Subject: Disinfection robot, 50 a year

Hello,

We disinfect wards, treatment rooms and laboratories under contract, and we build and repair our own field equipment. We need a self-driving robot with a jointed arm that sweeps a UV-C lamp over beds, tables and apparatus once the room is empty. We'd build 50 a year and aim at 45,000 euros each for parts and workshop hours.

It has to use our customers' doors and lifts: at most 700 mm wide, 1,050 mm long, 1,900 mm high with the arm folded, and 190 kg. It should drive at 1 m/s and climb a 1 in 12 ramp that has just been mopped.

Over a bed 750 mm high, the light must reach 1,000 mm beyond the robot's front end. On upright surfaces it must reach 1,900 mm above the floor. One pass should light a strip at least 300 mm wide. Our technicians change spent lamps on site, without tools. We'll also fit other tools of up to 4 kg, so the arm must end in an ISO 9409-1-50-4-M6 flange. The arm gets splashed and wiped; we ask for IP54.

We need four hours' work from a charge, and a full charge within 10 hours on the docks we already own. These give 24 V through two upward contacts, 56 mm apart and 55 mm above the floor.

The lamp must go dark when anybody comes in, and there must be an emergency stop near each end.

Our shop turns, mills, cuts and folds sheet, welds, paints and assembles electronics. Regular suppliers do every kind of casting, forging, extrusion, grinding, plating, plastics moulding and forming, printing and board making.

Regards,
Head of Equipment

## Design

**Turning in a ward, holding on a wet ramp**

The base sets the size of everything else. I look at two layouts. A driven pair at the rear with castors ahead is simple, but with the axle 100 mm from the end of an 890 mm body, the far corner sweeps √(790² + 290²) = 842 mm. With the driven pair 37 mm behind the middle, and a castor at each corner, it sweeps √(482² + 290²) = 563 mm. I take the second.

Six wheels on rigid mounts would lose grip at a ramp's foot. With castors 621 mm apart, a 1 in 12 crest lifts the middle by 310 / 12 / 2 = 13 mm, and the foot of the ramp drops it as far. So each drive wheel hangs on a carriage that slides on two upright rods, 15 mm each way. The front rod guides with 0.05 mm of play. The rear one has 0.5 mm, so the pair can't bind.

Two springs press each carriage down with 168 N each. With the drive unit's own 45 N, the two wheels carry 2 × (336 + 45) = 762 N. At the ramp's foot, 13 mm down, 528 N are left. I assume a friction of 0.3 on a mopped floor, which gives 158 N. A robot at the 190 kg limit needs 190 × 9.81 / 12 = 155 N. That is thin. Rolling drag comes on top, though the rear castors still stand on the level there; both have to be worked into the sum. Stronger springs would take more load off the castors, and the rear pair is already light when the arm stretches forward. Torque isn't the problem: 155 N × 0.0625 m / 2 = 4.8 N m a wheel, against 9 N m rated. Tipping could be: what load the rear castors keep with the arm and a 4 kg tool fully out has to be worked out and tested before release, with ballast at the rear if it is too little.

The frame is welded from a 5 mm laser-cut deck and square steel tube. Four 40 mm posts end in pads with M10 threads, 600 by 380 mm apart. The cabinet, a second welded frame of 30 mm tube, bolts down on them. At 50 a year I don't expect injection moulds for the covers to pay off. The top cover is vacuum formed, the skirts are cut from ABS sheet and bent hot, and the corner covers and nose are printed in PA12. The price aim decides that.

**Reaching across a bed**

The shoulder axis lies 788 mm above the floor, and the links are 429 and 411.5 mm. With the lamp's mouth 200 mm over a 750 mm bed, the last wrist housing lies 343 mm above the shoulder. The straight arm then reaches √(840.5² − 343²) = 767 mm. The wrist adds 106 and the lamp's glass 475. With the arm's axis 152 mm behind the foremost point, the light reaches 1,196 mm out. An arm in the middle of the cabinet would balance better, but it stands 300 mm further back and reaches 896 mm, which misses the target. So the arm stands at the front, on a 20 mm aluminium plate that leads its load through two steel bars into four posts.

**Six joints from two cartridges**

The shoulder is the worst joint. I estimate 16 kg of arm beyond it, centred at 0.5 m, and the centre of a 4 kg tool may lie at 1.23 m: 9.81 × (8 + 4.9) = 127 N m. A frameless motor of 1.8 N m on a 100 to 1 strain wave gear gives 1.8 × 100 × 0.75 = 135 N m, and the gear's peak is 204 N m. The brake holds 2 × 100 = 200 N m. At the first wrist axis, 4 kg at 0.39 m and the wrist itself ask about 20 N m, and the small drive gives 31.

Planetary gears would be cheaper, but their play shows at the end of a metre of arm, and they leave no easy way through the middle for cables. I use only two cartridge sizes, three of each. J3 could be smaller, but this way the shop makes 150 of each part a year with one set of jigs. In each cartridge a turned aluminium casing holds output bearing, gear and stator on one axis.

Housings, foot and elbow are sand cast in A356 round one core each, and only their joining faces, fits and holes are machined. Milling a T-shaped hollow body from solid would waste most of the block, and a die-casting tool doesn't pay at these numbers. The links join by spigots, each with a key pin and radial countersunk screws under a rubber band. A flange bolted from outside would need a rim wider than the neck.

Power, bus and camera cable run through the hollow joints. At 48 V the arm peaks at 30 A, and 2.5 mm² cores carry it as far as the first wrist joint; 1 mm² is enough beyond. At 24 V it would be 60 A, with cores of twice the section to thread through the same tubes. The docks, scanners and drives want 24 V, so I keep two batteries, each with a charger that lifts dock power to its own voltage.

**Light, and cutting it off**

Three 25 W tubes lie side by side in a polished trough. One tube would need a sweep three times slower for the same dose. Their free glass is 437.4 − 60 = 377 mm long. They come out by hand after a quarter turn. The lamp's cable is 7.5 mm thick and the wrist joints' tubes have a bore of 7 mm, so it runs outside, strapped to both links. At the shoulder I give it 810 mm of slack, where I estimate a need of 700.

Two relays in series feed the lamp. A presence sensor at each end, and the scanners' field round the parked robot, open them until somebody starts the lamp again. Stop buttons near the front corner and on the rear face cut wheels, arm and lamp.

**Order of building, and getting back in**

The base frame is welded, its rod seats are reamed, and it is coated. Castors, drive units and electrics follow, then covers and cabinet. Each joint is built on the bench. The arm goes together from the first joint outward while the cores are threaded. Then it is set on its foot, which is already bolted down, the joints' caps are closed, and the lamp head comes last. Cabinet breakers and service sockets lie behind a hatch at the rear. The base's own battery and breakers lie under its one-piece cover, so the cabinet must come off to reach them. That is the cost of a cover without joints. The buyer, who does his own repairs, has yet to be asked about it; otherwise the cover needs a hatch to the breakers, though the battery would still come out only from above.

**What I can claim**

- Width: met, 621 of 700 mm over castors swung fully outward; the body is 584 mm over its screws.
- Length: met, 921 of 1,050 mm from front sensor to rear key.
- Folded height: met, about 1,615 of 1,900 mm. J1 must turn the arm straight back to keep it inside the width.
- Mass: 155 kg estimated; to be weighed. A tenth more, 170.5 kg, still passes the limit of 190 and leaves 19.5 kg for any ballast at the rear.
- Speed: met, 1.1 m/s where 1 is asked.
- Wet ramp: to be tested, with 158 N of grip against 155.
- Reach over a bed: met in length, 1,196 mm against 1,000; the tipping sum is still open. Height of light: met, 788 + 840 + 106 + 475 = 2,209 mm against 1,900.
- Strip: met, 377 mm against 300. Lamp change without tools: met, by the quarter turn.
- Tool flange: met, with four M6 on a 50 mm circle. 4 kg tool: to be tested, with 127 of 135 N m at the shoulder and J1's output flange near its limit. The lamp head weighs about 2 kg.
- IP54: to be tested. Gaskets, lip seals and bands are there for it. The lamp head's open G13 holders have no seal, and sealed ones must replace them if the head is to count as part of the arm.
- Four hours: to be tested. 320 W × 4 h = 1,280 of the arm battery's 1,440 Wh. The base's own 960 Wh allow it 240 W.
- Charging: to be tested. The arm's charger gives 200 W, of which some 13 W stay in use: 1,440 Wh / 187 W = 7.7 h. The base's battery needs about 29 V to fill, where the docks give 24 V, so it has a step-up charger of 240 W. I put what the base itself uses on the dock at 100 W, 79 of them for computer, router, scanners and light bands: 960 Wh / 140 W = 6.9 h. The arm's charger is fed from the dock ahead of this one, or it would drain the base's battery as it fills. The two draw 9 + 11 = 20 A of the 25 A for which the contacts are fused; whether the docks give that has to be checked. The pads match the dock contacts' places, 56 mm apart and 55 mm up. Contact pressure isn't shown: the buyer must say how far his contacts spring, and the pads may have to sit lower.
- Lamp cut-off and stops: provided; the safety functions are to be tested.
- Price: not costed; parts and hours have to be added up against the 45,000 euros before release. Two joint sizes, sand castings and covers without injection moulds serve it.

Weak spots remain. Joint travel is limited only by the controller, and at the end of J2's range the arm could touch its own cabinet. A hand could be crushed there, so before release J2 needs fixed stops that hold the upper arm off the cabinet and still let it fold; their angle has to be worked out. Forearm and lamp can still come down on the lid, so the tests of the safety functions must show that the arm halts before a hand gets there. J1's output flange reaches an estimated 105 MPa against the 110 I allow; that needs a test. Stray UV-C will age the plastics and rubber, at a rate I don't know yet. The model doesn't yet have J2's fixed stops or any ballast at the rear.

design.py (build123d, millimetres) builds the pieces and their assembly, and ends with product, the parts list, where each made piece names the folder of its shop programs. Its other words: bodies: what moves as one, the first standing still; joins: how the copies of a body hold; joints: a tree, each at 0 in the pose drawn; stops: copies that meet at the end of a range; couples: gears, screws, belts and cables; rolls: how it runs on the floor; springs: their two ends; cables: drawn only; order: each copy with the way it comes from, and how far; show: about six seconds of the product at work; along: threaded on before the wire is fixed; yearly: how many are made in a year; spec: the ratings, loads, sizes and flows of such a product; drives: what moves each axis; tools: tool points with their payload. Part 1 of 6:

FILE: design.py
"""UV-C disinfection robot: a wheeled base, a cabinet, a six-axis arm and a lamp head. The front points to -x."""

import math
from dataclasses import dataclass
from typing import NamedTuple

from build123d import *


UP = (Align.CENTER, Align.CENTER, Align.MIN)
DOWN = (Align.CENTER, Align.CENTER, Align.MAX)
PITCH = {2: 0.4, 3: 0.5, 4: 0.7, 5: 0.8, 6: 1, 8: 1.25, 10: 1.5, 12: 1.5, 16: 1.5, 20: 1.5}  # from 12 on, the fine threads of cable glands
CLEAR = {2: 2.4, 3: 3.4, 4: 4.5, 5: 5.5, 6: 6.6, 8: 9, 10: 11}
HEAD = {2: 3.8, 3: 5.5, 4: 7, 5: 8.5, 6: 10, 8: 13, 10: 16}
KEY = {2: 1.5, 3: 2.5, 4: 3, 5: 4, 6: 5, 8: 6, 10: 8}
PLAY = 0.05  # off a spigot that slides in
NECK_FIT = 0.02  # off the spigot between two links
SNUG = 0.01  # play of a gear's pilot, and of a bearing ring that slides
TIGHT = 0.02  # on a bearing's seat
GLUED = 0.03  # off a shaft that a ring is glued on
PINCH = 0.02  # a clamped bearing ring stands so far proud of its seat, which is faced to the measured ring
LEAD = 0.5  # lead-in chamfer

# ---------------------------------------------------------------- arm
ARM_X = -300
SHOULDER_Z, UPPER_ARM, ELBOW_OFFSET, FOREARM, FLANGE_OFFSET = 145, 429, 130, 411.5, 113
POSE = (-36, 19, 103, -34, -7, -3)  # J1 to J6
TRAVEL = (270, 180, 155, 180, 180, 270)  # each way
RATIO = 100
CAST_WALL, CAST_FILLET, CAP_WALL, BOARD_T = 4, 2.5, 2.5, 1.6
GEAR_RELIEF = (3, 0.5)  # recess behind flexspline and wave generator: wider than the gear's pitch circle, depth


@dataclass
class JointSize:
    """One size of joint. z runs along its axis toward the output, from the middle of the side outlet; x runs out of the outlet."""

    name: str
    d: float  # housing
    front: float  # to the face of the next link
    side: float  # to the outlet's face
    back: float  # to the end of the cap
    neck: float  # outlet, outside
    blend: float  # between outlet and barrel
    crown: tuple  # where the barrel starts to narrow, its end diameter, the cap's edge radius
    seam: tuple  # the slanted gasket: behind the middle, slant, thickness
    band: tuple  # thickness, width
    spigot: float
    screws: tuple  # thread and number, of the neck and of the bearing ring
    key: tuple  # pin that clocks a spigot in its neck: diameter, length
    ring: tuple  # bearing ring: height, bolt circle
    casing: tuple  # flange diameter and thickness, pilot, gear part, motor part
    cross: tuple  # crossed roller bearing: bore, outside, width
    seal: tuple  # lip seal: shaft, outside, width
    root: float  # fillets at both ends of the output flange's web
    spline: tuple  # circular spline: outside, width, bolt circle, pitch diameter
    cup: tuple  # flexspline: length beyond the spline, boss, its bore, bolt circle, screws, their thread
    dowels: tuple  # two, through the flexspline's boss: diameter, length, circle
    hub: tuple  # the output shaft's hub: its length behind the output bearing, its spigot in it
    lip: tuple  # the hub's lip: diameter, set back from the flexspline's boss
    tube: tuple  # cable tube: outside, bore
    motor: tuple  # stator outside, stack, end winding, stator bore, rotor bore
    bearing: tuple  # rotor bearings
    waves: int  # of the spring on the front rotor bearing
    steady: tuple  # bearing of the cable tube
    sunk: float  # that bearing, in from the rotor shaft's end
    shaft: tuple  # rotor shaft: seat of the wave generator, seat of the brake hub, bore in front, bore behind
    shield: tuple  # thickness of the end shield's plate and of the bearing retainer
    phases: tuple  # the motor's three leads: diameter, apart
    brake: tuple  # outside, length, ears
    posts: tuple  # standoffs: circle, under the board, its male end, over the board
    board: tuple  # outside, centre hole
    encoder: tuple  # outside of the motor's ring and of the output's

    def __post_init__(self):
        self.m, self.n = self.screws
        self.grip = self.band[1]
        self.screw_z = self.grip / 2  # radial screws, behind the neck's face
        self.ring_z = self.front - self.ring[0]
        self.seat_z = self.ring_z - self.casing[1]  # the casing's flange on the housing
        self.rim_z, self.recess = self.ring_z - 0.2, self.casing[0] + 0.4  # the housing's front
        self.web_z = self.seat_z - 2 * self.m - 2  # back of the housing's front ring
        self.cross_z = self.ring_z - self.cross[2]
        self.cup_z, self.hub_z = self.cross_z - self.hub[0], self.cross_z + self.hub[1]
        self.spline_z = self.cup_z - self.cup[0] - self.spline[1]
        self.wall_z = self.spline_z - 1.5 - self.bearing[2]  # back of the casing's middle wall
        self.relief_z = self.spline_z - GEAR_RELIEF[1]  # its front, inside the circular spline's seat
        self.spring_z = self.relief_z - 1  # floor of the front rotor bearing's seat
        self.stack_z = self.wall_z - 1 - self.motor[2] - self.motor[1]
        self.rear_z = self.stack_z - self.motor[2] - 2.5  # the casing's rear face
        self.shield_z = self.rear_z - self.shield[0]  # the end shield's rear face
        self.brake_z = self.shield_z - self.shield[1]
        self.post_z = self.brake_z - self.brake[2]
        self.board_z = self.post_z - self.posts[1]
        self.boss_z = self.board_z - BOARD_T - self.posts[3]


LARGE = JointSize("Large", d=120, front=70, side=76, back=84, neck=114, blend=10, crown=(56, 108, 6), seam=(47, 21, 7), band=(2, 13), spigot=96, screws=(4, 8), key=(6, 12),
                  ring=(7, 105), casing=(112, 4, 97, 92, 86), cross=(60, 90, 13), seal=(70, 80, 5), root=1.5, spline=(85, 10, 75, 63.5), cup=(21.8, 40, 20, 30, 8, 6), dowels=(4, 24, 34),
                  hub=(4, 3), lip=(67, 1.2), tube=(19, 14), motor=(70, 26, 5, 51, 40), bearing=(35, 47, 7), waves=6, steady=(17, 23, 4), sunk=5, shaft=(33, 30, 27, 21),
                  shield=(4, 2), phases=(2.5, 7), brake=(58, 15, 3), posts=(78, 18, 16, 12), board=(90, 16), encoder=(51, 35))
SMALL = JointSize("Small", d=90, front=50, side=56, back=60, neck=84, blend=7, crown=(30, 76, 4), seam=(33, 19, 5), band=(1.5, 10), spigot=70, screws=(3, 6), key=(4, 10),
                  ring=(6, 77), casing=(83, 3, 70, 66, 64), cross=(40, 65, 10), seal=(47, 57, 4), root=0, spline=(60, 6.5, 54, 43.2), cup=(21.4, 27.2, 10, 19, 6, 5), dowels=(3, 20, 22),
                  hub=(3, 2.5), lip=(47, 0.8), tube=(9.8, 7), motor=(50, 14, 4, 35, 26), bearing=(20, 27, 4), waves=3, steady=(9, 14, 4.5), sunk=3.5, shaft=(19, 19, 13, 12),
                  shield=(2.5, 1), phases=(1.9, 5.5), brake=(40, 10, 2), posts=(57, 14, 12, 6), board=(68, 12), encoder=(37, 21))
SPLINE_SCREWS, POSTS, POST_ANGLE, HUB_PILOT, CLAMP_T = 16, 3, 60, 3, 8
NECK_DRAW, NECK_SUNK = 0.15, 0.3  # a neck's countersinks lie so far beyond their screws, which draws it on to its seat, and so deep
WAVE_SPRING, BRAKE_TEETH = (0.3, 1, 1.5), (12, 2.5, 1.2)  # thickness, fitted height, free height; number, width, height
BEARING_LIP, BEARING_COLLAR = 1.2, 1.25  # a side: the shoulders of a rotor bearing's outer ring and of its inner one
ENCODER_WALL, ENCODER_TRACK, ENCODER_GAP, READ_HEAD = 1, 3, 0.5, (12, 10, 1.5)
PHASE_PITCH = 3  # of the motor socket's poles
BOARD_SOCKET, UPRIGHT_SOCKET, MOTOR_SOCKET = (8, 12, 6), (5, 12, 6), (5, 16, 6)
GASKET_SQUEEZE, GASKET_INSET, BAND_STRETCH = 0.3, 0.2, 0.021

FOOT_D, FOOT_RIM, FOOT_PCD, FOOT_SEAT, FOOT_POCKET = 188, 8, 156, 13, 25  # four M10
FOOT_H = SHOULDER_Z - LARGE.front
FOOT_SOCKET, FOOT_DOWELS = (86, 24), 176  # its face from the axis, its height; the dowels' circle
FOOT_DOWEL_DEEP, FOOT_SLOT_L = 7, 7  # depth of the dowels' seats in the sole; length of the one that is a slot
ARM_PLUG, ARM_CABLE_D = (20, 26, 45), 10  # diameter, its corner from the socket's seat, its outlet's length
UPPER_WAIST, FORE_WAIST, TUBE_WALL = 95, 70, 3.5
ELBOW_IN, ELBOW_OUT, ELBOW_CORNER = ELBOW_OFFSET - LARGE.front, 72, 5
ELBOW_ROWS = ((0, 57, 45), (30, 55.5, 51), (60, 48.5, 44), (90, 42, 32))  # angle, radius outside and inside

# end module and camera: z out of the tool flange, x toward the lamp
END_D, END_BACK, END_FRONT, END_BORE, END_PCD = SMALL.neck, SMALL.front - FLANGE_OFFSET, -15, 62, 71
STATUS_H, STATUS_BORE = 5, 79
STATUS_WAY = (28, 3, END_FRONT + 2.5)  # slot for the ring's lead: inner end, width, floor
ISO_FACE, ISO_PCD, ISO_RECESS, ISO_DOWEL, DOWEL_L = 63, 50, 31.5, 6, 14  # ISO 9409-1-50-4-M6
TOOL_BOARD_D, TOOL_BOARD_PCD, TOOL_BOARD_POST = 58, 48, 10
TOOL_SOCKETS, CAMERA_SOCKET = ((0, 0), (15, 0), (0, 17)), -18  # bus, buttons and ring, tool socket
SOCKET_KEYS = {"Upright bus socket": -3, "Upright socket": 3, "Upright tool socket": 0}  # each of the three has its key elsewhere, and takes only its own plug
END_BUTTONS, END_SOCKET, END_PORT_Z = (-60, 0, 60), -110, -40  # degrees round the housing
CAMERA_X, POD_FRONT, POD_WALL, POD_SCREWS = -79, 42, 2.5, (-44, -26)
POD_ROWS = ((-58, -74, 15, 19), (-55, -74, 22, 27), (-48, -74.5, 26.5, 32), (-35, -75.5, 28.5, 34), (-18, -77, 29, 34), (0, -78, 28.5, 32.5), (20, -79, 27.5, 30), (POD_FRONT, CAMERA_X, 27, 27))  # z, centre, half height, half width
POD_ACCESS, POD_PLUG, POD_PLUG_X = 8, (8.5, 5), (-102, -105)  # the driver's holes over the pod's screws; their plugs: diameter and length, outer faces
POD_BUTTONS, POD_BUTTON_D = ((-68, 34, -38), (-68, 34, -24)), 8
BEZEL_T, BEZEL_SCREWS, LENS_D, CAMERA_BODY = 4, 44, 16, (29, 29, 30)

# lamp head
LAMP_X, LAMP_L, LAMP_W, LAMP_BACK_W, LAMP_Z, LAMP_DEPTH, LAMP_T = 48, 476, 175, 116, 8, 60, 1.5
REFLECTOR_T, END_BLOCK = 0.8, (18, 108, 12)  # along the lamp, across, thick
BLOCK_SCREWS = (49, 20)  # each side of the middle: from the housing, from the reflector
TUBE_L, TUBE_D, TUBE_CAP, TUBE_PITCH, TUBE_Z = 437.4, 26, 30, 40, 22  # T8 25 W
TUBE_PINS, TUBE_PIN = 12.7, (2.4, 7.1)  # G13: apart; diameter, length
HOLDER, HOLDER_SLOT, HOLDER_PEG = (18, 31, 38), 2.8, (24, 8, 5)  # length, width, height; the pins' way; the hollow peg's place, outside, bore
CONTACT = (0.5, 5, 14, 0.3)  # a holder's leaf: thickness, width, length, how far the pin bends it
BRACKET_W, BRACKET_T, BRACKET_LOW, BRACKET_TOP, BRACKET_CABLE = 70, 24, -32, 200, (28.5, 15)
BRACKET_STEP, BRACKET_PILOT, BRACKET_SUNK = LAMP_X - 0.5, 4, 12
LAMP_CORNER, BRACKET_WAY, EARTH_STUD, REFLECTOR_STUD = 10, 9, (230, 20), (270, 20)
LAMP_CORE, LAMP_SHEATH = 1.5, 7.5  # the cable in the sleeve: 13 cores of 0.5 mm2, FEP, 1000 V
LAMP_GLAND, LID_GLAND = (12, 7, 17, 12, LAMP_SHEATH), (20, 9, 25, 26, 13)  # thread, its length, flats, height, bore
BRACKET_SCREWS = [(x, y) for x in (95, 180) for y in (-20, 20)]
STRAP_W, OUTER_CABLE, STRAP_AT = 12, 12, ((10, -150), (-26, 55))  # along each link tube, and round it
# the lamp cable's slack: 810 from gland to strap, where J1 and J2 together ask 700 at the ends of their ranges
SHOULDER_LOOP = ((-202, -150, 742), (-262, -262, 814), (-328, -244, 858), (-356, -116, 884), (-296, 70, 928))
ELBOW_LOOP = ((-182, 72, 1130), (-160, 55, 1230), (-105, 2, 1272), (-60, -58, 1244), (-44, -118, 1172))
WRIST_LOOP = ((26, -224, 1092), (32, -290, 1032), (40, -345, 960), (80, -368, 912), (140, -370, 900), (206, -370, 928), (226, -318, 996))


# ================================================================ catalogue units: castor, guide bush, stop button
CASTOR_D = 125  # wheel diameter
CASTOR_W = 37  # tread width
CASTOR_H = 155  # total height, floor to plate top
CASTOR_PL = 100  # plate length
CASTOR_PW = 85  # plate width
CASTOR_PT = 3  # plate thickness
CASTOR_HX = 80  # bolt holes apart, along the plate's length
CASTOR_HY = 60  # bolt holes apart, along its width
CASTOR_HOLE = 9  # bolt hole
CASTOR_OFF = 38  # axle behind the swivel axis
CASTOR_HUB = 44  # hub length, between the fork's legs
CASTOR_AXLE = 10  # axle bolt
CASTOR_T = 3  # fork sheet thickness
CASTOR_RACE = 64  # diameter of the swivel bearing
CASTOR_RH = 11  # height of the swivel bearing


def make_castor_plate():
    with BuildPart() as plate:
        with Locations((0, 0, -CASTOR_PT / 2)):
            Box(CASTOR_PL, CASTOR_PW, CASTOR_PT)
        fillet(plate.edges().filter_by(Axis.Z), 2.5 * CASTOR_PT)
        with GridLocations(CASTOR_HX, CASTOR_HY, 2, 2):
            Hole(CASTOR_HOLE / 2)
        with Locations((0, 0, -CASTOR_PT)):  # upper ball race
            Cone(0.36 * CASTOR_RACE, 0.46 * CASTOR_RACE, 0.45 * CASTOR_RH, rotation=(180, 0, 0), align=(Align.CENTER, Align.CENTER, Align.MIN))
        floor = CASTOR_PT + CASTOR_RH + CASTOR_T
        with Locations((0, 0, -floor / 2 - 0.2)):  # king pin, riveted under the fork
            Cylinder(CASTOR_AXLE / 2 + 1, floor + 0.4 - CASTOR_PT)
        with Locations((0, 0, -floor - 0.2)):
            Cone(0.8 * CASTOR_AXLE + 1, 0.6 * CASTOR_AXLE, 0.3 * CASTOR_AXLE, rotation=(180, 0, 0), align=(Align.CENTER, Align.CENTER, Align.MIN))
        Cylinder(0.8 * CASTOR_AXLE, CASTOR_PT, mode=Mode.SUBTRACT)  # the pin's head lies sunk in the plate
    return plate.part


def make_castor_fork():
    top, axle = -CASTOR_PT - CASTOR_RH, CASTOR_D / 2 - CASTOR_H
    with BuildPart() as fork:
        with BuildSketch(Plane.YZ):  # bent sheet: a crown and two legs
            with Locations((0, top - CASTOR_H)):
                RectangleRounded(CASTOR_HUB + 2 * CASTOR_T, 2 * CASTOR_H, 2.5 * CASTOR_T)
                RectangleRounded(CASTOR_HUB, 2 * CASTOR_H - 2 * CASTOR_T, 1.5 * CASTOR_T, mode=Mode.SUBTRACT)
        extrude(amount=2 * CASTOR_D, both=True)
        with BuildSketch(Plane.XZ):  # outline from the side
            with Locations((-CASTOR_OFF, axle)):
                Circle(1.3 * CASTOR_AXLE)
            with Locations((0, top - CASTOR_RH / 2)):
                Rectangle(CASTOR_RACE, CASTOR_RH)
            make_hull()
        extrude(amount=CASTOR_D, both=True, mode=Mode.INTERSECT)
        with Locations((0, 0, top)):  # lower ball race
            Cone(CASTOR_RACE / 2, 0.46 * CASTOR_RACE, 0.5 * CASTOR_RH, align=(Align.CENTER, Align.CENTER, Align.MIN))
        with Locations((0, 0, top)):
            Cylinder(CASTOR_AXLE / 2 + 1.1, 3 * CASTOR_RH, mode=Mode.SUBTRACT)
        with Locations(Location((-CASTOR_OFF, 0, axle), (90, 0, 0))):
            Cylinder(CASTOR_AXLE / 2, CASTOR_HUB + 2 * CASTOR_T + 1.6 * CASTOR_AXLE)
        for side in (-1, 1):  # bolt head and nut
            with BuildSketch(Plane((-CASTOR_OFF, side * (CASTOR_HUB / 2 + CASTOR_T), axle), (1, 0, 0), (0, side, 0))):
                RegularPolygon(0.8 * CASTOR_AXLE, 6, major_radius=False)
            extrude(amount=0.65 * CASTOR_AXLE)
    return fork.part


def make_castor_wheel():
    with BuildPart() as wheel:
        with Locations(Location((-CASTOR_OFF, 0, CASTOR_D / 2 - CASTOR_H), (90, 0, 0))):
            Cylinder(CASTOR_D / 2, CASTOR_W)
        fillet(wheel.edges().filter_by(GeomType.CIRCLE), 0.16 * CASTOR_W)
        for side in (-1, 1):
            with Locations(Location((-CASTOR_OFF, side * CASTOR_W / 2, CASTOR_D / 2 - CASTOR_H), (90, 0, 0))):
                Cylinder(0.38 * CASTOR_D, 0.06 * CASTOR_W, mode=Mode.SUBTRACT)  # the rim lies in from the tread
                Cylinder(0.33 * CASTOR_D, 0.6 * CASTOR_W, mode=Mode.SUBTRACT)
        with Locations(Location((-CASTOR_OFF, 0, CASTOR_D / 2 - CASTOR_H), (90, 0, 0))):
            Cylinder(0.9 * CASTOR_AXLE + 2, CASTOR_HUB - 0.4)
            Cylinder(CASTOR_AXLE / 2 + 0.1, 2 * CASTOR_HUB, mode=Mode.SUBTRACT)
    return wheel.part


BUSH_BORE = 12  # shaft diameter
BUSH_OD = 18  # outside diameter
BUSH_L = 20  # length
BUSH_CH = 0.4  # chamfers


def make_bush_bush():
    with BuildPart() as bush:
        Cylinder(BUSH_OD / 2 + TIGHT, BUSH_L, align=(Align.CENTER, Align.CENTER, Align.MIN))  # r7, for a reamed hole
        Cylinder(BUSH_BORE / 2, 3 * BUSH_L, mode=Mode.SUBTRACT)
        chamfer(bush.edges().filter_by(GeomType.CIRCLE), BUSH_CH)
    return bush.part


ESTOP_D = 22  # threaded body in the hole
ESTOP_COLLAR = 29.5  # collar diameter
ESTOP_COLLAR_H = 11  # collar height
ESTOP_HEAD = 40  # mushroom head diameter
ESTOP_HEAD_H = 19  # head height
ESTOP_RISE = 39  # head's top above the panel, without a key
ESTOP_TRAVEL = 5  # travel to the latch
ESTOP_KEY_D = 0  # lock barrel in the head, 0 for twist release
ESTOP_PANEL = 2  # panel thickness that it is drawn for
ESTOP_MAX_PANEL = 5  # thickest panel
ESTOP_NUT = 29  # fixing ring diameter
ESTOP_NUT_H = 6  # fixing ring height
ESTOP_DEEP = 47  # depth behind the panel's front, without solder tabs
ESTOP_BLOCK_W = 10  # width of one contact block
ESTOP_BLOCK_L = 38  # length of the contact blocks
ESTOP_BLOCKS = 2  # contact blocks side by side
ESTOP_SCREW = 5.5  # head of a terminal screw, turned from behind (0: solder tabs)
ESTOP_TERM_W = 0  # solder tab's width (0: screw terminals)
ESTOP_TERM_T = 0  # solder tab's thickness
ESTOP_TERM_L = 0  # solder tab's length


def make_estop_body():
    with BuildPart() as body:
        Cylinder(ESTOP_COLLAR / 2, ESTOP_COLLAR_H, align=(Align.CENTER, Align.CENTER, Align.MIN))
        fillet(body.edges().group_by(Axis.Z)[-1], 1.2)
        Cylinder(ESTOP_D / 2, ESTOP_MAX_PANEL + ESTOP_NUT_H + 2, rotation=(180, 0, 0), align=(Align.CENTER, Align.CENTER, Align.MIN))
        with Locations((0, 0, ESTOP_COLLAR_H)):
            Cylinder(0.41 * ESTOP_D + 0.15, 2 * ESTOP_TRAVEL + 2, mode=Mode.SUBTRACT)  # the head's stem slides here
    return body.part


def make_estop_head():
    with BuildPart() as head:
        with Locations((0, 0, ESTOP_RISE - ESTOP_HEAD_H / 2)):
            Cylinder(ESTOP_HEAD / 2, ESTOP_HEAD_H)
        fillet(head.edges().group_by(Axis.Z)[-1], 0.5 * ESTOP_HEAD_H)
        fillet(head.edges().group_by(Axis.Z)[0], 1.5)
        with Locations((0, 0, ESTOP_COLLAR_H - 0.8)):
            Cylinder(0.41 * ESTOP_D, ESTOP_RISE - ESTOP_COLLAR_H - 2, align=(Align.CENTER, Align.CENTER, Align.MIN))
        if ESTOP_KEY_D:
            with Locations((0, 0, ESTOP_RISE - 1)):
                Cylinder(ESTOP_KEY_D / 2, 5, align=(Align.CENTER, Align.CENTER, Align.MIN))
            with Locations((0, 0, ESTOP_RISE + 4)):
                Box(2, 0.55 * ESTOP_KEY_D, 6, mode=Mode.SUBTRACT)  # keyway
        else:
            with BuildSketch(Plane.XY.offset(ESTOP_RISE)):  # arrows that show the way to turn
                for a in (0, 120, 240):
                    SlotArc(CenterArc((0, 0), 0.19 * ESTOP_HEAD, a, 60), 0.035 * ESTOP_HEAD)
                    with Locations(Location((0.19 * ESTOP_HEAD * math.cos(math.radians(a)), 0.19 * ESTOP_HEAD * math.sin(math.radians(a)), 0), (0, 0, a + 30))):
                        RegularPolygon(0.07 * ESTOP_HEAD, 3)
            extrude(amount=-0.7, mode=Mode.SUBTRACT)
    return head.part


def make_estop_nut():
    with BuildPart() as nut:
        with Locations((0, 0, -ESTOP_PANEL - ESTOP_NUT_H / 2)):
            Cylinder(ESTOP_NUT / 2, ESTOP_NUT_H)
            with PolarLocations(ESTOP_NUT / 2, 12):
                Cylinder(0.05 * ESTOP_NUT, ESTOP_NUT_H, mode=Mode.SUBTRACT)
            Cylinder(ESTOP_D / 2, ESTOP_NUT_H, mode=Mode.SUBTRACT)
    return nut.part


def make_estop_contacts():
    top = -ESTOP_MAX_PANEL - ESTOP_NUT_H - 2
    with BuildPart() as contacts:
        with Locations((0, 0, top - 3)):
            Box(ESTOP_COLLAR, ESTOP_COLLAR, 6)  # coupling on the body's end
        fillet(contacts.edges().filter_by(Axis.Z), 2)
        with Locations((0, 0, (top - 6 - ESTOP_DEEP) / 2)):
            with GridLocations(ESTOP_BLOCK_W, 0, ESTOP_BLOCKS, 1):
                Box(ESTOP_BLOCK_W - 0.3, ESTOP_BLOCK_L, ESTOP_DEEP + top - 6)
        if ESTOP_SCREW:
            with GridLocations(ESTOP_BLOCK_W, ESTOP_BLOCK_L, ESTOP_BLOCKS, 2):
                with Locations((0, 0, 8 - ESTOP_DEEP)):
                    Box(4.5, 12, 4.5, mode=Mode.SUBTRACT)  # the wire goes in at the block's end
            with GridLocations(ESTOP_BLOCK_W, ESTOP_BLOCK_L - 10, ESTOP_BLOCKS, 2):
                with Locations((0, 0, -ESTOP_DEEP)):
                    Cylinder(ESTOP_SCREW / 2 + 0.5, 6, mode=Mode.SUBTRACT)
                with Locations((0, 0, 2.2 - ESTOP_DEEP)):
                    Cylinder(ESTOP_SCREW / 2, 2.4)  # terminal screw, sunk
                with Locations((0, 0, 1 - ESTOP_DEEP)):
                    Box(ESTOP_SCREW, 1, 1.6, mode=Mode.SUBTRACT)
        else:
            with Locations((0, 0, -ESTOP_DEEP - ESTOP_TERM_L / 2)):
                with GridLocations(ESTOP_BLOCK_W, ESTOP_BLOCK_L - 1.6 * ESTOP_TERM_W, ESTOP_BLOCKS, 2):
                    Box(ESTOP_TERM_W, ESTOP_TERM_T, ESTOP_TERM_L)
    return contacts.part
# ---------------------------------------------------------------- base
LENGTH, WIDTH, BASE_TOP = 890, 580, 352
COVER_LOW, COVER_TOP, COVER_T, COVER_CORNER, COVER_EDGE, COVER_DRAFT, COVER_WINDOW_R = 222, 350, 3, 50, 18, 3, 5
SHOULDER, ARCH, SKIRT_LOW, SKIRT_ENDS, SKIRT_PANEL, ARCH_R, SKIRT_T = 184, 155, 66, (-344, 394), (-167, 190), 80, 3
LIGHT_ENDS, LIGHT_TOP, LIGHT_D, LIGHT_SCREW_Z = (-305, 352), 232, 11, 222
SIDE_SCREWS, END_LIGHT, END_SCREWS = (-250, 0, 250), 260, (-90, 90)
END_LIGHT_ENDS = (-END_LIGHT / 2, END_LIGHT / 2)
END_LOW, END_ENDS, SONAR_Y, SONAR_Z, SONAR_D = 140, (-238, 178), (-120, 120), 165, 18
WHEEL_D, WHEEL_W, WHEEL_X, WHEEL_Y, TYRE_T = 125, 32, 37, 222, 8
TYRE_KEYS = (12, 6, 4, 14)  # holes in the rim that the tread fills: in each of two rows, diameter, depth, rows apart
CASTORS = [(x, y) for x in (-290, 331) for y in (-210, 210)]
CASTOR_BOLTS = [p for x, y in CASTORS for p in ((x + i * CASTOR_HX / 2, y + k * CASTOR_HY / 2) for i in (-1, 1) for k in (-1, 1))]
WELD_NUT, RIVET_NUT, FRAME_HOLE = (14, 6.5, 10.5), (6, 6.9, 10, 4.5), 5.5  # flats, height, hole; hole, head, length, thread; a cover's hole for M4 on a welded frame
DECK_L, DECK_W, DECK_T, DECK_TABS = 840, 510, 5, 280
DECK_Z = CASTOR_H + DECK_T
POST, POST_AT, PAD_T, TUBE, TUBE_T, TUBE_R = 40, (600, 380), 12, 30, 2, 3  # four M10 for the top module
RAIL_Z = COVER_TOP - COVER_T - TUBE / 2
FRAME_T, SIDE_PLATE_L, END_PLATE_X, END_PLATE_H = 4, 580, 360, 76
SIDE_Y = (POST_AT[1] + POST) / 2
SCANNER, SCANNER_Z, SCANNER_BODY, SCANNER_SCREWS = (-385, -230), (169, 221, 320), (102, 55), ((-15, -30), (-15, 30))
CORNER_PLATE, CORNER_Z = (392, -205), 208
CORNER_COVER_LOW, CORNER_SCREWS = 118, ((410, -218), (395, -238))
NOSE, NOSE_X, NOSE_SCREWS, PAD_SIZE, PAD_SCREWS = (44, 116, 97), -403, ((-403, -40), (-403, 40)), (32, 30, 3), (-10, 10)
NOSE_FLOOR, PAD_SUNK, PAD_WASHER = 12, 0.2, (3.2, 7, 0.5)
PLUG_WAY = (18, 10)  # behind the depth camera: passes the body of a USB-C plug, 12.35 x 6.5, or of a USB-A plug, 16 x 8
PILLAR, PILLAR_SPIGOT, PILLAR_THREAD = (10, NOSE_FLOOR + 1), 6, (5, 8)  # a pad's terminal: diameter, height; in the pad; thread, its length
LUG, LUG_BARREL, LUG_WASHER = (5.3, 10, 1), (4.1, 6, 7, 9), (5.3, 10, 0.5)  # hole, outside, thickness; bore, outside, from the hole, length; as the lug
SOCKET_PLATES, SOCKET_PLATE, SOCKET_PLATE_T = ((215, -172), (215, 172)), (104, 76), 2
# drive units
AXLE_D, AXLE_KEY, KEYWAY, HUB_L = 16, (5, 20), 10.3, 28
CARRIAGE, CARRIAGE_Y, CARRIAGE_LOW, CARRIAGE_STEM = (180, 28, 46), 188, 66, (80, 26)
ROD_X, ROD_D, ROD_SHOULDER, ROD_SPIGOT, ROD_WASHER = 75, BUSH_BORE, 22, 4, 4
ROD_ROOT = 2  # fillet under a rod's step; the upper bushes lie so far down in the carriage, clear of it
ROD_FLOAT = 0.5  # play of each carriage's rear rod; the front one guides it
SPOT_FACE, ROD_SEAT, SPRING_SEAT = 24, 0.5, 1.5  # in the deck's underside: diameter and depths
BUMP, DROOP = 15, 15  # the crest and the foot of a 1 in 12 ramp ask 13 each
SPRING_X, SPRING_POCKET, SPRING_DRAIN = 48, 38, 8  # from the axle; depth in the carriage; the hole in the pocket's floor
SPRING_LOW, SPRING_TOP = CARRIAGE_LOW + CARRIAGE[2] - SPRING_POCKET, CASTOR_H + SPRING_SEAT
SPRING = dict(wire=2.8, outer=23, active_coils=17, free_length=120, fitted_length=SPRING_TOP - SPRING_LOW)
GEARBOX, GEARBOX_SCREWS, GEARBOX_PILOT, MOTOR_D, MOTOR_TOP = (68, 60, 62), (48, 28), 30, 62, 205
# battery box
BATTERY, TRAY_LOW, TRAY_T, TRAY_FLANGE, TRAY_SCREWS = (303, 167, 158), 52, 2, 28, (340, 120)
BATTERY_PLAY, BATTERY_PAD, BATTERY_PADS, BATTERY_SEAT = 0.5, (20, 150, 6), (-100, 100), 4  # each battery is clamped on two foam strips
TRAY_L, TRAY_W = (size + 2 * (BATTERY_PLAY + TRAY_T) for size in BATTERY[:2])
BATTERY_PLUG, BATTERY_LEADS = (20, 0), ((84, -9), (84, 9))
INTERFACE, INTERFACE_AT, INTERFACE_HOLES = (100, 64), (-125, 152), (90, 54)
INTERFACE_PLUGS = {"supply": (42, -2), "CAN": (42, 12), "button": (-42, 10), "computer": (-42, -10), "relay": (42, -14)}
LIGHT_PLUGS, SONAR_PLUGS = ([(x, y) for x in (-30, -10, 10, 30)] for y in (22, -22))
DIN_RAILS, DIN_END = {"Mounting rail": 150, "Long rail": 170}, 6  # EN 60715, 35 x 7.5: lengths; a screw from the end


class Unit(NamedTuple):
    """A boxed unit with a fixing ear at each end."""

    size: tuple
    at: tuple
    ports: tuple  # its sockets, in their row
    m: int = 4
    turn: int = 0


class Switchgear(NamedTuple):
    """A unit on a rail, with the terminals on its two shoulders."""

    width: float
    height: float
    near: tuple
    far: tuple


COMPUTER = Unit((116, 110, 50), (-268, -86), ("speaker", "board", "USB", "service", "supply", "network", "camera"), turn=180)
ROUTER = Unit((116, 90, 30), (-268, 86), ("scanner 1", "supply", "scanner 2", "safety", "cabinet", "antenna", "computer"))
SPEAKER = Unit((70, 70, 36), (-125, -150), ("in",))
MOTOR_CONTROLLER = Unit((120, 96, 36), (268, 58), ("minus", "plus", "logic", "CAN", "speed", "release", "right short", "left short", "right", "left"), turn=180)
BASE_CONVERTER = Unit((110, 60, 46), (198, 172), ("plus", "minus", "out"))
CHARGE_MODULE = Unit((66, 44, 30), (-40, -134), ("pads", "socket", "out", "minus", "docked", "plugged"), turn=-90)
BASE_CHARGER = Unit((40, 56, 76), (-208, 172), ("in", "minus", "plus"))  # so tall that its leads pass over the router
CHARGE_SOCKET, CHARGE_MOUTH, CHARGE_NOTCH = Unit((44, 36, 20), (401, -170), (), turn=-90), (36, 16, 20), (56, 158)  # width, height, depth; width, top
BASE_RETURN = Unit((66, 24, 24), (-40, 134), tuple(range(7)), turn=90)
BRAKE_RESISTORS = [Unit((50, 30, 20), (90, way * 135), ("motor", "relay"), turn=90) for way in (-1, 1)]
BASE_DIODES = Unit((40, 24, 24), (335, -130), ("first", "second", "out"), turn=-90)
SWITCHGEAR = {
    "Breaker": Switchgear(18, 76, ("line",), ("load",)),
    "Contactor": Switchgear(45, 84, ("load", "mirror"), ("line", "coil")),
    "Relay": Switchgear(18, 70, ("coil", "mirror"), ("contacts",)),
    "Standby relay": Switchgear(22, 70, ("load",), ("line", "coil")),
    "Latching relay": Switchgear(22, 70, ("load", "release", "minus"), ("line", "set")),
    "Lamp relay": Switchgear(22, 84, ("load", "mirror"), ("line", "coil")),
    "Safety controller": Switchgear(56, 110, ("coil 1", "coil 2", "mirror", "relay", "reset", "speed"), ("supply", "scanner 1", "scanner 2", "cabinet", "network", "charging")),
    "Safety relay": Switchgear(80, 110, ("base", "rear stop", "key", "start", "sensor 2", "release", "supply", "mirror", "lamp mirror"),
                               ("stop 1", "stop 2", "sensor 1", "arm", "wheels", "coil 1", "coil 2", "lamp 1", "lamp 2")),
    "Network switch": Switchgear(45, 70, ("supply", "base"), ("arm", "service")),
}
BREAKERS, TERMINAL_ROWS, BUSBAR = 4, 64, (12, 8, 20)  # breakers on one comb; a unit's shoulders apart; the comb's width, height, height of its feed
PANEL_DEEP, TOP_SOCKET, SMA = 44, 20, 6.35  # depth of a panel device and of a socket; the antenna lead's thread, 1/4-36
D_HOLE, D_FLANGE, D_SCREWS, D_WELL = 24, (26, 31, 4), (19, 24), 20  # D-series chassis socket, behind its panel; the screws lie on a diagonal
SOCKET_POLES = {"Power": 6, "Stop": 10}
STATIC_PAD, STATIC_AT, STATIC_STUD = (40, 40, 1.5), (-200, -60), (7, 4)
SOCKET_MOUTHS = {"Service": (14, 4.6), "Network": (11.8, 8), "USB": (12.5, 5.1)}  # HDMI, RJ45, USB-A
BASE_RAILS = {"Long rail": (202, -150), "Mounting rail": (270, -52)}

# ---------------------------------------------------------------- cabinet
LID_Z, LID_T, SKIN_LOW, SKIN_T, SKIN_R, SEAM_X = 643, 2, 334, 1.5, 30, -116
SEAM_POST_X, SEAM_TONGUE, SERVICE_T, CLINCH_HOLE = SEAM_X + 9, (50, 220), 3, 5.4
VENT, VENT_AT, VENT_HOLE, VENT_PITCH = (160, 120), (183, 487), 5, 8
FAN, FAN_T, FAN_HOLES = 120, 25, 105  # on the far side
STOP_AT, STOP_WELL, STOP_PANEL, PANEL_HOLE = (-315, -198), 48, 4, 22.3
STOP_COLLAR = (60, 22, 48, 32)  # width, height, height of the guard behind the mushroom and beside it
REAR_STOP, MAIN_SWITCH = (-45, 518), (45, 518)  # y and z on the rear face
KEY_SWITCH, PRESENCE, START_BUTTON, ARM_RELEASE, WHEEL_RELEASE = (130, 545), (0, 575), (130, 440), (-45, 440), (45, 440)
REAR_DEVICES = {"Rear stop": REAR_STOP, "Main switch": MAIN_SWITCH, "Key switch": KEY_SWITCH, "Presence sensor": PRESENCE, "Start button": START_BUTTON, "Arm release": ARM_RELEASE, "Wheel release": WHEEL_RELEASE}
REAR_STOP_RISE, REAR_STOP_TRAVEL = 22, 4
SERVICE_PLATE, SERVICE_OPENING, SERVICE_SCREWS = (-170, 482, 152, 204), (112, 184), (132, 140)  # y, z, width, height
SERVICE_PANEL, SERVICE_FOOT, SERVICE_RAIL_Z, SERVICE_SOCKETS = (325, 100, 578), (50, 38, 70), 499, ((-20, 410), (20, 410))  # x, width, top; length, its screws out and apart
ANTENNA, ANTENNA_AT = (60, 14), (STOP_AT[0], -STOP_AT[1])
INSIDE_L, INSIDE_W = LENGTH - 2 * SKIN_T, WIDTH - 2 * SKIN_T  # the frame
SIDE_RAIL, END_RAIL, CABINET_H = INSIDE_L - 2 * TUBE, INSIDE_W - 2 * TUBE, LID_Z - BASE_TOP
END_RAIL_SCREWS, LID_SCREWS = (-180, 180), (-370, 0, 370)
FOOT_BAR, FLOOR, FLOOR_T = (50, 10), (810, 450), 5
FLOOR_Z = BASE_TOP + FOOT_BAR[1] + FLOOR_T
ARM_PLATE, ARM_BAR, ARM_PLATE_Y = (320, 260, 20), (30, 20), 105
CORNER_POSTS = (SIDE_RAIL - TUBE, END_RAIL - TUBE)
RAIL_LEVELS = (BASE_TOP + TUBE / 2, LID_Z - TUBE / 2)
ARM_BARS = (-CORNER_POSTS[0] / 2, SEAM_POST_X)
ARM_CABLE, LAMP_CABLE = (ARM_X + FOOT_SOCKET[0] + ARM_PLUG[1], 110), (-196, -72)
CONTROLLER = Unit((320, 340, 200), (-200, 0), ("network", "safety", "lamp", "arm", "release", "standby", "logic", "motors", "minus"), 5)
CONVERTER = Unit((110, 60, 46), (40, -155), ("out", "minus", "plus"), turn=90)
BALLAST = Unit((130, 44, 30), (-198, 200), ("plus", "minus", "enable"), turn=180)
CHARGER = Unit((110, 44, 40), (205, -202), ("plus", "minus", "in", "return", "enable"))
CABINET_RETURN = BASE_RETURN._replace(at=(205, 206), turn=0)
CABINET_DIODES = BASE_DIODES._replace(at=(125, 160), turn=0)
CABINET_BATTERY, CABINET_BATTERY_X, POLE = (260, 200, 210), 245, (18, 10)
POLES_AT = [(50, way * (CABINET_BATTERY[1] / 2 - 40)) for way in (-1, 1)]
STRAP, STRAP_HOLE, BATTERY_STOP = (40, 2, 26), 17, (160, 40)  # width, thickness, foot and lug; a hole from the battery; width, height
CABINET_BATTERY_TOP = FLOOR_Z + BATTERY_SEAT + CABINET_BATTERY[2]
CABINET_RAILS = ((45, -10), (45, 145))
UNITS = {"Computer": COMPUTER, "Router": ROUTER, "Loudspeaker": SPEAKER, "Motor controller": MOTOR_CONTROLLER, "Base converter": BASE_CONVERTER, "Charge module": CHARGE_MODULE, "Base charger": BASE_CHARGER,
         "Return block": BASE_RETURN, "Arm controller": CONTROLLER, "Cabinet converter": CONVERTER, "Ballast": BALLAST, "Charger": CHARGER,
         "Brake resistor": BRAKE_RESISTORS[0], "Diode module": BASE_DIODES}


# ================================================================ features
def outline(*corners, plane=Plane.XY):
    """A closed outline. A third number chamfers that corner, or rounds it if negative."""
    turn = sum(a[0] * b[1] - a[1] * b[0] for a, b in zip(corners, corners[1:] + corners[:1]))
    with BuildSketch(plane) as sketch:
        Polygon(*[c[:2] for c in corners[::1 if turn > 0 else -1]], align=None)
        for u, v, size in (c for c in corners if len(c) == 3):
            corner = sketch.vertices().sort_by_distance((u, v, 0))[0]
            chamfer(corner, size) if size > 0 else fillet(corner, -size)
    return sketch.sketch


def profile(*steps):
    """Half section of a round piece, from (diameter, z) steps."""
    return outline(*[(d / 2, *rest) for d, *rest in steps], plane=Plane.XZ)


def strip(corners, t, radius, plane):
    """Section of bent sheet: one face follows the corners, the metal lies to their left."""
    points = [Vector(*c) for c in corners]
    ways = [(b - a).normalized() for a, b in zip(points, points[1:])]
    near, far = [], []
    for k, p in enumerate(points):
        a, b = ways[max(k - 1, 0)], ways[min(k, len(ways) - 1)]
        q, turn = p + Vector(-a.Y - b.Y, a.X + b.X) * (t / (1 + a.dot(b))), a.cross(b).Z
        near.append((p.X, p.Y, -radius - t * (turn > 0)) if abs(turn) > 1e-6 else (p.X, p.Y))
        far.append((q.X, q.Y, -radius - t * (turn < 0)) if abs(turn) > 1e-6 else (q.X, q.Y))
    return outline(*near, *far[::-1], plane=plane)


def facing(point, way):
    """A place on a face, with z out of it."""
    return Plane(point, z_dir=way).location


def on_face(points, z, way=1):
    return [facing((x, y, z), (0, 0, way)) for x, y in points]


def on_circle(d, n, z, way=1, start=0):
    return [Rot(0, 0, start + 360 * k / n) * facing((d / 2, 0, z), (0, 0, way)) for k in range(n)]


def on_rim(d, z, angles):
    return [Rot(0, 0, a) * facing((d / 2, 0, z), (1, 0, 0)) for a in angles]


def corners_of(x, y, centre=(0, 0)):
    return [(centre[0] + i * x / 2, centre[1] + k * y / 2) for i in (-1, 1) for k in (-1, 1)]


class Holes(NamedTuple):
    """Like holes, drilled against the z of their places."""

    places: list
    d: float
    depth: float  # at full diameter
    tap: int = 0
    thread: float = 0
    bore: tuple = ()  # counterbore: diameter, depth
    sink: float = 0  # countersink, 90 degrees
    ream: bool = False


def tapped(places, m, thread, through=False):
    return Holes(places, round(m - PITCH[m], 2), thread + (0 if through else 3 * PITCH[m]), m, thread)


def cleared(places, m, depth, sunk=0):
    return Holes(places, CLEAR[m], depth + 0.5, bore=(HEAD[m] + 0.5, sunk) if sunk else ())


def frame_holes(places, depth):
    """Holes of a cover that is screwed to a welded frame."""
    return Holes(places, FRAME_HOLE, depth + 0.5)


def rivet_nut_holes(places):
    return Holes(places, RIVET_NUT[0], TUBE_T + 1, sink=RIVET_NUT[1])


def tight(d):
    """Interference of a seat that carries torque; a stator keeps half of it at 60 K over the room."""
    return round(max(0.00135 * d, 0.03), 2)


def drill(*patterns):
    """Cuts holes, with their drill points, into the piece that is being built. Threads stand at the major diameter."""
    for h in patterns:
        mouth = [(h.d, 0.5)]
        if h.tap:
            mouth = [(h.tap, 0.5), (h.tap, -h.thread), (h.d, -h.thread)][:3 if h.thread < h.depth else 2]
        elif h.bore:
            mouth = [(h.bore[0], 0.5), (h.bore[0], -h.bore[1]), (h.d, -h.bore[1])]
        elif h.sink:
            mouth = [(h.sink + 1, 0.5), (h.d, (h.d - h.sink) / 2)]
        with BuildPart(mode=Mode.PRIVATE) as tool:
            revolve(profile((0, 0.5), *mouth, (h.d, -h.depth), (0, -h.depth - 0.3 * h.d)), Axis.Z)
        with Locations(*h.places):
            add(tool.part, mode=Mode.SUBTRACT)


def thread(place, m, length, male=False, pitch=None):
    return {"male": male, "d": m, "pitch": pitch or PITCH[m], "from": list(place.position), "to": list((place * Pos(0, 0, -length)).position)}


def threads(*patterns):
    return [thread(place, h.tap, h.thread) for h in patterns if h.tap for place in h.places]


def make_ring(bore, outside, z0, z1, lead=0.0):
    edge = (lead,) if lead else ()
    with BuildPart() as ring:
        revolve(profile((bore, z0, *edge), (outside, z0, *edge), (outside, z1, *edge), (bore, z1, *edge)), Axis.Z)
    return ring.part


# ================================================================ fasteners
def make_screw(kind, m, length):
    """ISO4762 cap screw, ISO7380 button head, ISO10642 countersunk, or a pan-head screw for plastics."""
    end = [(m, -length, 0.1 * m), (0, -length)]
    top = {"ISO4762": m, "ISO7380": 0.55 * m, "ISO10642": 0, "TAPPING": 0.8 * m}[kind]
    with BuildPart() as screw:
        if kind == "ISO4762":
            revolve(profile((0, top), (HEAD[m], top, 0.1 * m), (HEAD[m], 0), (m, 0), *end), Axis.Z)
        elif kind == "ISO10642":
            revolve(profile((0, 0), (2.24 * m, 0), (m, -0.62 * m), *end), Axis.Z)
        else:
            revolve(profile((0, top), (0.9 * m, top), (1.55 * m, 0.65 * top), (1.9 * m, 0.2 * top), (1.9 * m, 0), (m, 0), *end), Axis.Z)
        with BuildSketch(Plane.XY.offset(top)):
            RegularPolygon((KEY[m] if kind == "ISO4762" else 0.6 * m) / 2, 6, major_radius=False)
        extrude(amount=-0.4 * m, mode=Mode.SUBTRACT)
    return screw.part


def make_bolt(m, length):
    """ISO4017."""
    with BuildPart() as bolt:
        with BuildSketch():
            RegularPolygon(HEAD[m] / 2, 6, major_radius=False)
        extrude(amount=0.66 * m)
        revolve(profile((0, 0), (m, 0), (m, -length, 0.1 * m), (0, -length)), Axis.Z)
    return bolt.part


def make_nut(m, lock=False):
    """ISO4032, or ISO10511 with its nylon ring."""
    flats = HEAD[m]
    with BuildPart() as nut:
        with BuildSketch():
            RegularPolygon(flats / 2, 6, major_radius=False)
        extrude(amount=0.8 * m)
        if lock:
            revolve(profile((0, 0), (0.94 * flats, 0), (0.94 * flats, m + 1, LEAD), (0, m + 1)), Axis.Z)
        Cylinder(m / 2, m + 1, align=UP, mode=Mode.SUBTRACT)
    return nut.part


def make_weld_nut():
    """DIN 929 M8."""
    flats, height, hole = WELD_NUT
    with BuildPart() as nut:
        with BuildSketch():
            RegularPolygon(flats / 2, 6, major_radius=False)
        extrude(amount=height)
        Cylinder(hole / 2 - PLAY, 0.9, align=DOWN)
        Cylinder(4, 3 * height, mode=Mode.SUBTRACT)
    return nut.part

def make_rivet_nut():
    """M4, with a small countersunk head."""
    body, head, length, tapped_end = RIVET_NUT
    with BuildPart() as nut:  # drawn before its neck is folded behind the wall
        revolve(profile((4.7, 0), (head, 0), (body, (body - head) / 2), (body, -length, 0.4), (4, -length), (4, tapped_end - length), (4.7, tapped_end - length)), Axis.Z)
    return nut.part


def make_clinch_nut():
    """M4."""
    with BuildPart() as nut:
        revolve(profile((4, 2), (7.9, 2), (7.9, 0), (CLINCH_HOLE, 0), (CLINCH_HOLE, -0.9), (4, -0.9)), Axis.Z)
    return nut.part


def make_dowel(d, length):
    with BuildPart() as pin:
        revolve(profile((0, 0), (d, 0, LEAD), (d, length, LEAD), (0, length)), Axis.Z)
    return pin.part


def make_standoff(length, male):
    """M3, 5.5 across the flats: male end down from z = 0, tapped end up."""
    with BuildPart() as post:
        with BuildSketch():
            RegularPolygon(5.5 / 2, 6, major_radius=False)
        extrude(amount=length)
        Cylinder(1.5, male, align=DOWN)
        with Locations((0, 0, length)):
            Cylinder(1.5, min(length - 1, 7), align=DOWN, mode=Mode.SUBTRACT)
    return post.part


def standoff_threads(length, male):
    return [thread(Pos(), 3, male, male=True), thread(Pos(0, 0, length), 3, min(length - 1, 7))]


# ================================================================ arm joints
def outlet(j):
    """The face of a housing's side outlet, with z into it."""
    return Plane((j.side, 0, 0), x_dir=(0, 0, 1), z_dir=(-1, 0, 0)).location


def neck_angles(j):
    return [360 * (k + 0.5) / j.n for k in range(j.n)]


def neck_holes(j, face, draw=NECK_DRAW):
    """Radial countersunk holes under the band."""
    seat = j.neck - 2 * j.band[0]
    return Holes([face * p for p in on_rim(seat, j.screw_z + draw, neck_angles(j))], CLEAR[j.m], (seat - j.spigot) / 2 + 0.5, sink=2.24 * j.m + 2 * NECK_SUNK)


def spigot_holes(j, face):
    return tapped([face * p for p in on_rim(j.spigot, j.screw_z, neck_angles(j))], j.m, j.m + 3.5, through=True)


def key_hole(j, face):
    return Holes([face * p for p in on_rim(j.spigot, j.screw_z, [0])], j.key[0], j.m + 3.5, ream=True)


def key_slot_depth(j):
    return j.screw_z + j.key[0] / 2 + 0.5


def cut_neck(j, face):
    """Machines a neck: the seat of the band, the bore for the spigot, the slot for its key pin, and the screw holes."""
    with BuildPart(mode=Mode.PRIVATE) as cutter:
        revolve(profile((0, -1), (j.spigot + 2 * LEAD + 2, -1), (j.spigot, LEAD), (j.spigot, j.grip), (0, j.grip)), Axis.Z)
        revolve(profile((j.neck - 2 * j.band[0], -1), (j.neck + 14, -1), (j.neck + 14, j.grip), (j.neck - 2 * j.band[0], j.grip)), Axis.Z)
    with Locations(face):
        add(cutter.part, mode=Mode.SUBTRACT)
        Box(j.neck / 2, j.key[0], key_slot_depth(j), align=(Align.MIN, Align.CENTER, Align.MIN), mode=Mode.SUBTRACT)
    drill(neck_holes(j, face))


def barrel(j, wall=0.0, front=None):
    """The round body that housing, gasket and cap share; with wall, the room inside it."""
    start, end_d, edge = j.crown
    r, top = j.d / 2 - wall, j.front + 2 * j.blend if front is None else front
    with BuildPart() as body:
        with BuildSketch(Plane.XZ) as half:
            with BuildLine():
                Polyline((end_d / 2 - wall, wall - j.back), (0, wall - j.back), (0, top), (r, top), (r, -start))
                TangentArc((r, -start), (end_d / 2 - wall, wall - j.back), tangent=(0, -1))
            make_face()
            fillet(half.vertices().sort_by_distance((end_d / 2 - wall, wall - j.back, 0))[0], max(edge - wall, 1))
        revolve(axis=Axis.Z)
    return body.part


def seam_plane(j, side):
    """The gasket's face toward the housing (side 1) or the cap (-1); its z points into the housing."""
    behind, slant, thick = j.seam
    return Plane((0, 0, side * thick / 2 - behind), x_dir=(0, 1, 0), z_dir=(math.sin(math.radians(slant)), 0, math.cos(math.radians(slant))))


def housing_body(j, stock=0.0):
    """Barrel and outlet, blended; stock lengthens the three ends that are machined."""
    with BuildPart() as body:
        add(barrel(j), rotation=(0, 0, 180))
        with BuildSketch(Plane((0, 0, 0), x_dir=(0, 0, 1), z_dir=(1, 0, 0))):
            Circle(j.neck / 2)
        extrude(amount=j.side + 2 * j.blend)
        fillet([e for e in body.edges() if e.geom_type == GeomType.BSPLINE], j.blend)
        split(bisect_by=Plane.XY.offset(j.rim_z + stock), keep=Keep.BOTTOM)
        split(bisect_by=Plane.YZ.offset(j.side + stock), keep=Keep.BOTTOM)
        split(bisect_by=seam_plane(j, 1).offset(-stock), keep=Keep.TOP)
    return body.part


def housing_room(j):
    """The cored room: the barrel, the opening in the front ring, and the cable way into the outlet."""
    way, mouth, inner = j.neck - 2 * CAST_WALL - 2, j.spigot - 6, j.side - j.grip - 2
    with BuildPart() as room:
        with BuildPart():
            revolve(profile((0, 0), (way, 0), (way, inner - (way - mouth) / 2 - 2, -3), (mouth, inner), (mouth, j.side + 30), (0, j.side + 30)).rotate(Axis.Z, 90).rotate(Axis.Y, 90), Axis.X)
            split(bisect_by=Plane.XY.offset(j.web_z), keep=Keep.BOTTOM)
            with BuildPart() as hollow:
                add(barrel(j, CAST_WALL, front=j.web_z), rotation=(0, 0, 180))
                fillet(hollow.edges().sort_by(Axis.Z)[-1], CAST_FILLET)
        with Locations((0, 0, j.web_z)):
            Cylinder(j.casing[2] / 2 - 2.5, 45, align=UP)
    return room.part


def ring_places(j, z):
    return on_circle(j.ring[1], j.n, z, start=180 / j.n)


def housing_holes(j):
    return [tapped(ring_places(j, j.seat_z), j.m, j.seat_z - j.web_z + 1, through=True)]


def make_housing(j):
    with BuildPart() as housing:
        add(housing_body(j))
        add(housing_room(j), mode=Mode.SUBTRACT)
        recess, pilot = j.recess, j.casing[2]
        revolve(profile((0, j.front), (recess, j.front), (recess, j.seat_z), (pilot + 2 * LEAD, j.seat_z), (pilot, j.seat_z - LEAD), (pilot, j.web_z - 0.5), (0, j.web_z - 0.5)), Axis.Z, mode=Mode.SUBTRACT)
        cut_neck(j, outlet(j))
        drill(*housing_holes(j))
    return housing.part


def post_places(j, z, way=-1):
    return on_circle(j.posts[0], POSTS, z, way, POST_ANGLE)


def shield_screws(j, z):
    return on_circle(j.posts[0], POSTS, z, -1, POST_ANGLE + 30)


def make_cap(j):
    with BuildPart() as cap:
        add(barrel(j))
        add(barrel(j, CAP_WALL), mode=Mode.SUBTRACT)
        with Locations(*post_places(j, j.boss_z)):
            Cylinder(4.5, j.back + j.boss_z - 1.5, align=UP)  # bosses, on the board's standoffs
        split(bisect_by=seam_plane(j, -1), keep=Keep.BOTTOM)
        drill(cleared(post_places(j, -j.back), 3, j.back + j.boss_z, j.back + j.boss_z - 2))
        with Locations((0, 0, -j.back)):  # shallow round panel in the end
            Cylinder(j.posts[0] / 2 - 6, 0.6, align=UP, mode=Mode.SUBTRACT)
    return cap.part


def gasket_face(j, side):
    return seam_plane(j, side).offset(side * j.seam[2] / 2 * GASKET_SQUEEZE / (1 - GASKET_SQUEEZE))


def make_gasket(j):
    """Drawn free: the cap's screws squeeze it between the two rims."""
    with BuildPart() as gasket:
        add(barrel(j, GASKET_INSET))
        add(barrel(j, CAST_WALL), mode=Mode.SUBTRACT)
        split(bisect_by=gasket_face(j, -1), keep=Keep.TOP)
        split(bisect_by=gasket_face(j, 1), keep=Keep.BOTTOM)
    return gasket.part


def band_wall(j):
    """The band's bore is under its seat's size, so that it is stretched on."""
    return round(j.band[0] + BAND_STRETCH * j.neck / 2, 1)


def make_band(j):
    return make_ring(j.neck - 2 * band_wall(j), j.neck, 0, j.grip - 0.2)


def spline_places(j, z):
    return on_circle(j.spline[2], SPLINE_SCREWS, z, start=180 / SPLINE_SCREWS)


def casing_holes(j):
    return [cleared(ring_places(j, j.ring_z), j.m, j.casing[1]), tapped(spline_places(j, j.spline_z), j.m, 2 * j.m + 0.5), tapped(post_places(j, j.rear_z) + shield_screws(j, j.rear_z), 3, 8.5)]


def stator_seat(j):
    """The casing is warmed, and shrinks on the stator."""
    return j.motor[0] - tight(j.motor[0])


def lip_bore(j):
    return j.bearing[1] - 2 * BEARING_LIP


def collar_d(j):
    return j.bearing[0] + 2 * BEARING_COLLAR


def make_casing(j):
    """Carries output bearing, circular spline, front rotor bearing and stator on one axis."""
    flange, _, pilot, gear, motor = j.casing
    stator, seat, shoulder = stator_seat(j), j.bearing[1] + SNUG, j.stack_z + j.motor[1]
    cross, floor, relief = j.cross[1] - TIGHT, j.cross_z + PINCH, j.spline[3] + GEAR_RELIEF[0]
    with BuildPart() as casing:
        revolve(profile((cross, j.ring_z, LEAD), (flange, j.ring_z, LEAD), (flange, j.seat_z), (pilot - PLAY, j.seat_z), (pilot - PLAY, j.cross_z - 2, 1), (gear, j.cross_z - 2),
                        (gear, j.spline_z - 3), (motor, j.spline_z - 3 - (gear - motor)), (motor, j.rear_z, LEAD), (stator, j.rear_z, LEAD), (stator, shoulder), (stator - 2.4, shoulder),
                        (stator - 2.4, j.wall_z), (seat, j.wall_z, 0.3), (seat, j.spring_z), (lip_bore(j), j.spring_z), (lip_bore(j), j.relief_z),
                        (relief, j.relief_z), (relief, j.spline_z), (j.spline[0], j.spline_z), (j.spline[0], floor, LEAD), (cross, floor)), Axis.Z)
        drill(*casing_holes(j))
    return casing.part


def bearing_ring_holes(j):
    return [cleared(ring_places(j, j.front - 0.5), j.m, j.ring[0], j.m + 0.2)]


def make_bearing_ring(j):
    """The bright ring between two links: clamps the output bearing's outer ring and holds the lip seal."""
    top, lip = j.front - 0.5, j.seal[1] - 3
    with BuildPart() as ring:
        revolve(profile((lip, j.ring_z), (j.d, j.ring_z), (j.d, j.ring_z + 3), (j.neck + 2, top), (j.seal[1], top, LEAD), (j.seal[1], top - j.seal[2]), (lip, top - j.seal[2])), Axis.Z)
        drill(*bearing_ring_holes(j))
    return ring.part


def cup_places(j, z):
    return on_circle(j.cup[3], j.cup[4], z)


def dowel_places(j, z):
    return on_circle(j.dowels[2], 2, z, start=180 / j.cup[4])


def cup_holes(j, z, depth):
    """Clearance holes and dowel holes that match the flexspline's boss."""
    return [cleared(cup_places(j, z), j.cup[5], depth), Holes(dowel_places(j, z), j.dowels[0], depth + 1, ream=True)]


def output_flange_holes(j):
    return [*cup_holes(j, j.ring_z, j.ring_z - j.hub_z), spigot_holes(j, Pos(0, 0, j.front)), key_hole(j, Pos(0, 0, j.front))]


def make_output_flange(j, holes=True):
    """Turns in the output bearing; its skirt is the spigot for the next link."""
    top, floor, skirt = j.front + j.grip, j.front + j.m - 0.5, j.spigot - 2 * j.m - 4
    cross, shoulder, spigot = j.cross[0] + TIGHT, j.ring_z - PINCH, j.spigot - NECK_FIT
    root = (-j.root,) if j.root else ()
    with BuildPart() as flange:
        revolve(profile((j.cup[2], j.hub_z, LEAD), (cross, j.hub_z, LEAD), (cross, shoulder), (j.seal[0], shoulder, LEAD), (j.seal[0], j.front, *root), (spigot, j.front, 0.3),
                        (spigot, top, 1), (skirt, top, LEAD), (skirt, floor, *root), (j.cross[0], floor, 1), (j.cross[0] - 8, j.ring_z), (j.cup[2], j.ring_z, LEAD)), Axis.Z)
        if holes:
            drill(*output_flange_holes(j))
    return flange.part


def output_shaft_holes(j):
    return cup_holes(j, j.hub_z, sum(j.hub))


def encoder_z(j):
    """The face of both encoder rings."""
    return j.board_z + READ_HEAD[2] + ENCODER_GAP


def rotor_end(j):
    return encoder_z(j) + 2


def steady_z(j):
    return rotor_end(j) + j.sunk


def encoder_shoulder(j):
    """The rotor shaft's step, on which the motor's encoder ring seats."""
    return j.post_z - 4.5


def make_output_shaft(j, holes=True):
    """Hub between flexspline and output flange, set back from the diaphragm, and the tube that leads the cable through the joint."""
    (tube, bore), (lip, relief) = j.tube, j.lip
    pilot, spigot, journal, ring = j.cup[2] - SNUG, j.cross[0] - SNUG, j.steady[0] - SNUG, j.steady[0] - GLUED
    end, step, top, nose = encoder_z(j) + ENCODER_WALL, steady_z(j), j.hub_z + HUB_PILOT, j.cup[2] - PLAY
    with BuildPart() as shaft:
        revolve(profile((bore, end, 0.2), (ring, end, 0.2), (ring, step - 0.4), (journal, step), (journal, step + j.steady[2] + 0.3), (tube, step + j.steady[2] + 0.3), (tube, j.cup_z - 6),
                        (pilot, j.cup_z - 5), (pilot, j.cup_z), (j.cup[1], j.cup_z, 0.3), (j.cup[1], j.cup_z + relief), (lip, j.cup_z + relief, LEAD), (lip, j.cross_z, LEAD),
                        (spigot, j.cross_z), (spigot, j.hub_z, LEAD), (nose, j.hub_z), (nose, top, 0.3), (bore, top)), Axis.Z)
        if holes:
            drill(*output_shaft_holes(j))
    return shaft.part


def clamp_ring_holes(j):
    return [tapped(cup_places(j, 0), j.cup[5], CLAMP_T + 0.5, through=True), cup_holes(j, 0, CLAMP_T)[1]]


def make_clamp_ring(j, holes=True):
    """Lies in the flexspline, and takes the screws that clamp its boss, the hub and the output flange together."""
    with BuildPart() as ring:
        revolve(profile((j.cup[2] + 0.5, -CLAMP_T), (j.cup[1], -CLAMP_T, 0.3), (j.cup[1], 0, 0.3), (j.cup[2] + 0.5, 0)), Axis.Z)
        if holes:
            drill(*clamp_ring_holes(j))
    return ring.part


def rotor_seats(j):
    """Diameters for wave generator, bearings, rotor, brake hub and encoder ring."""
    nose, tail = j.shaft[:2]
    return nose + tight(nose), j.bearing[0] + TIGHT / 2, j.motor[4] + tight(j.motor[4]), tail + tight(tail), tail - 2 * ENCODER_WALL - GLUED


def front_bearing_z(j):
    return j.spring_z - WAVE_SPRING[1] - j.bearing[2]


def rear_bearing_z(j):
    return j.shield_z
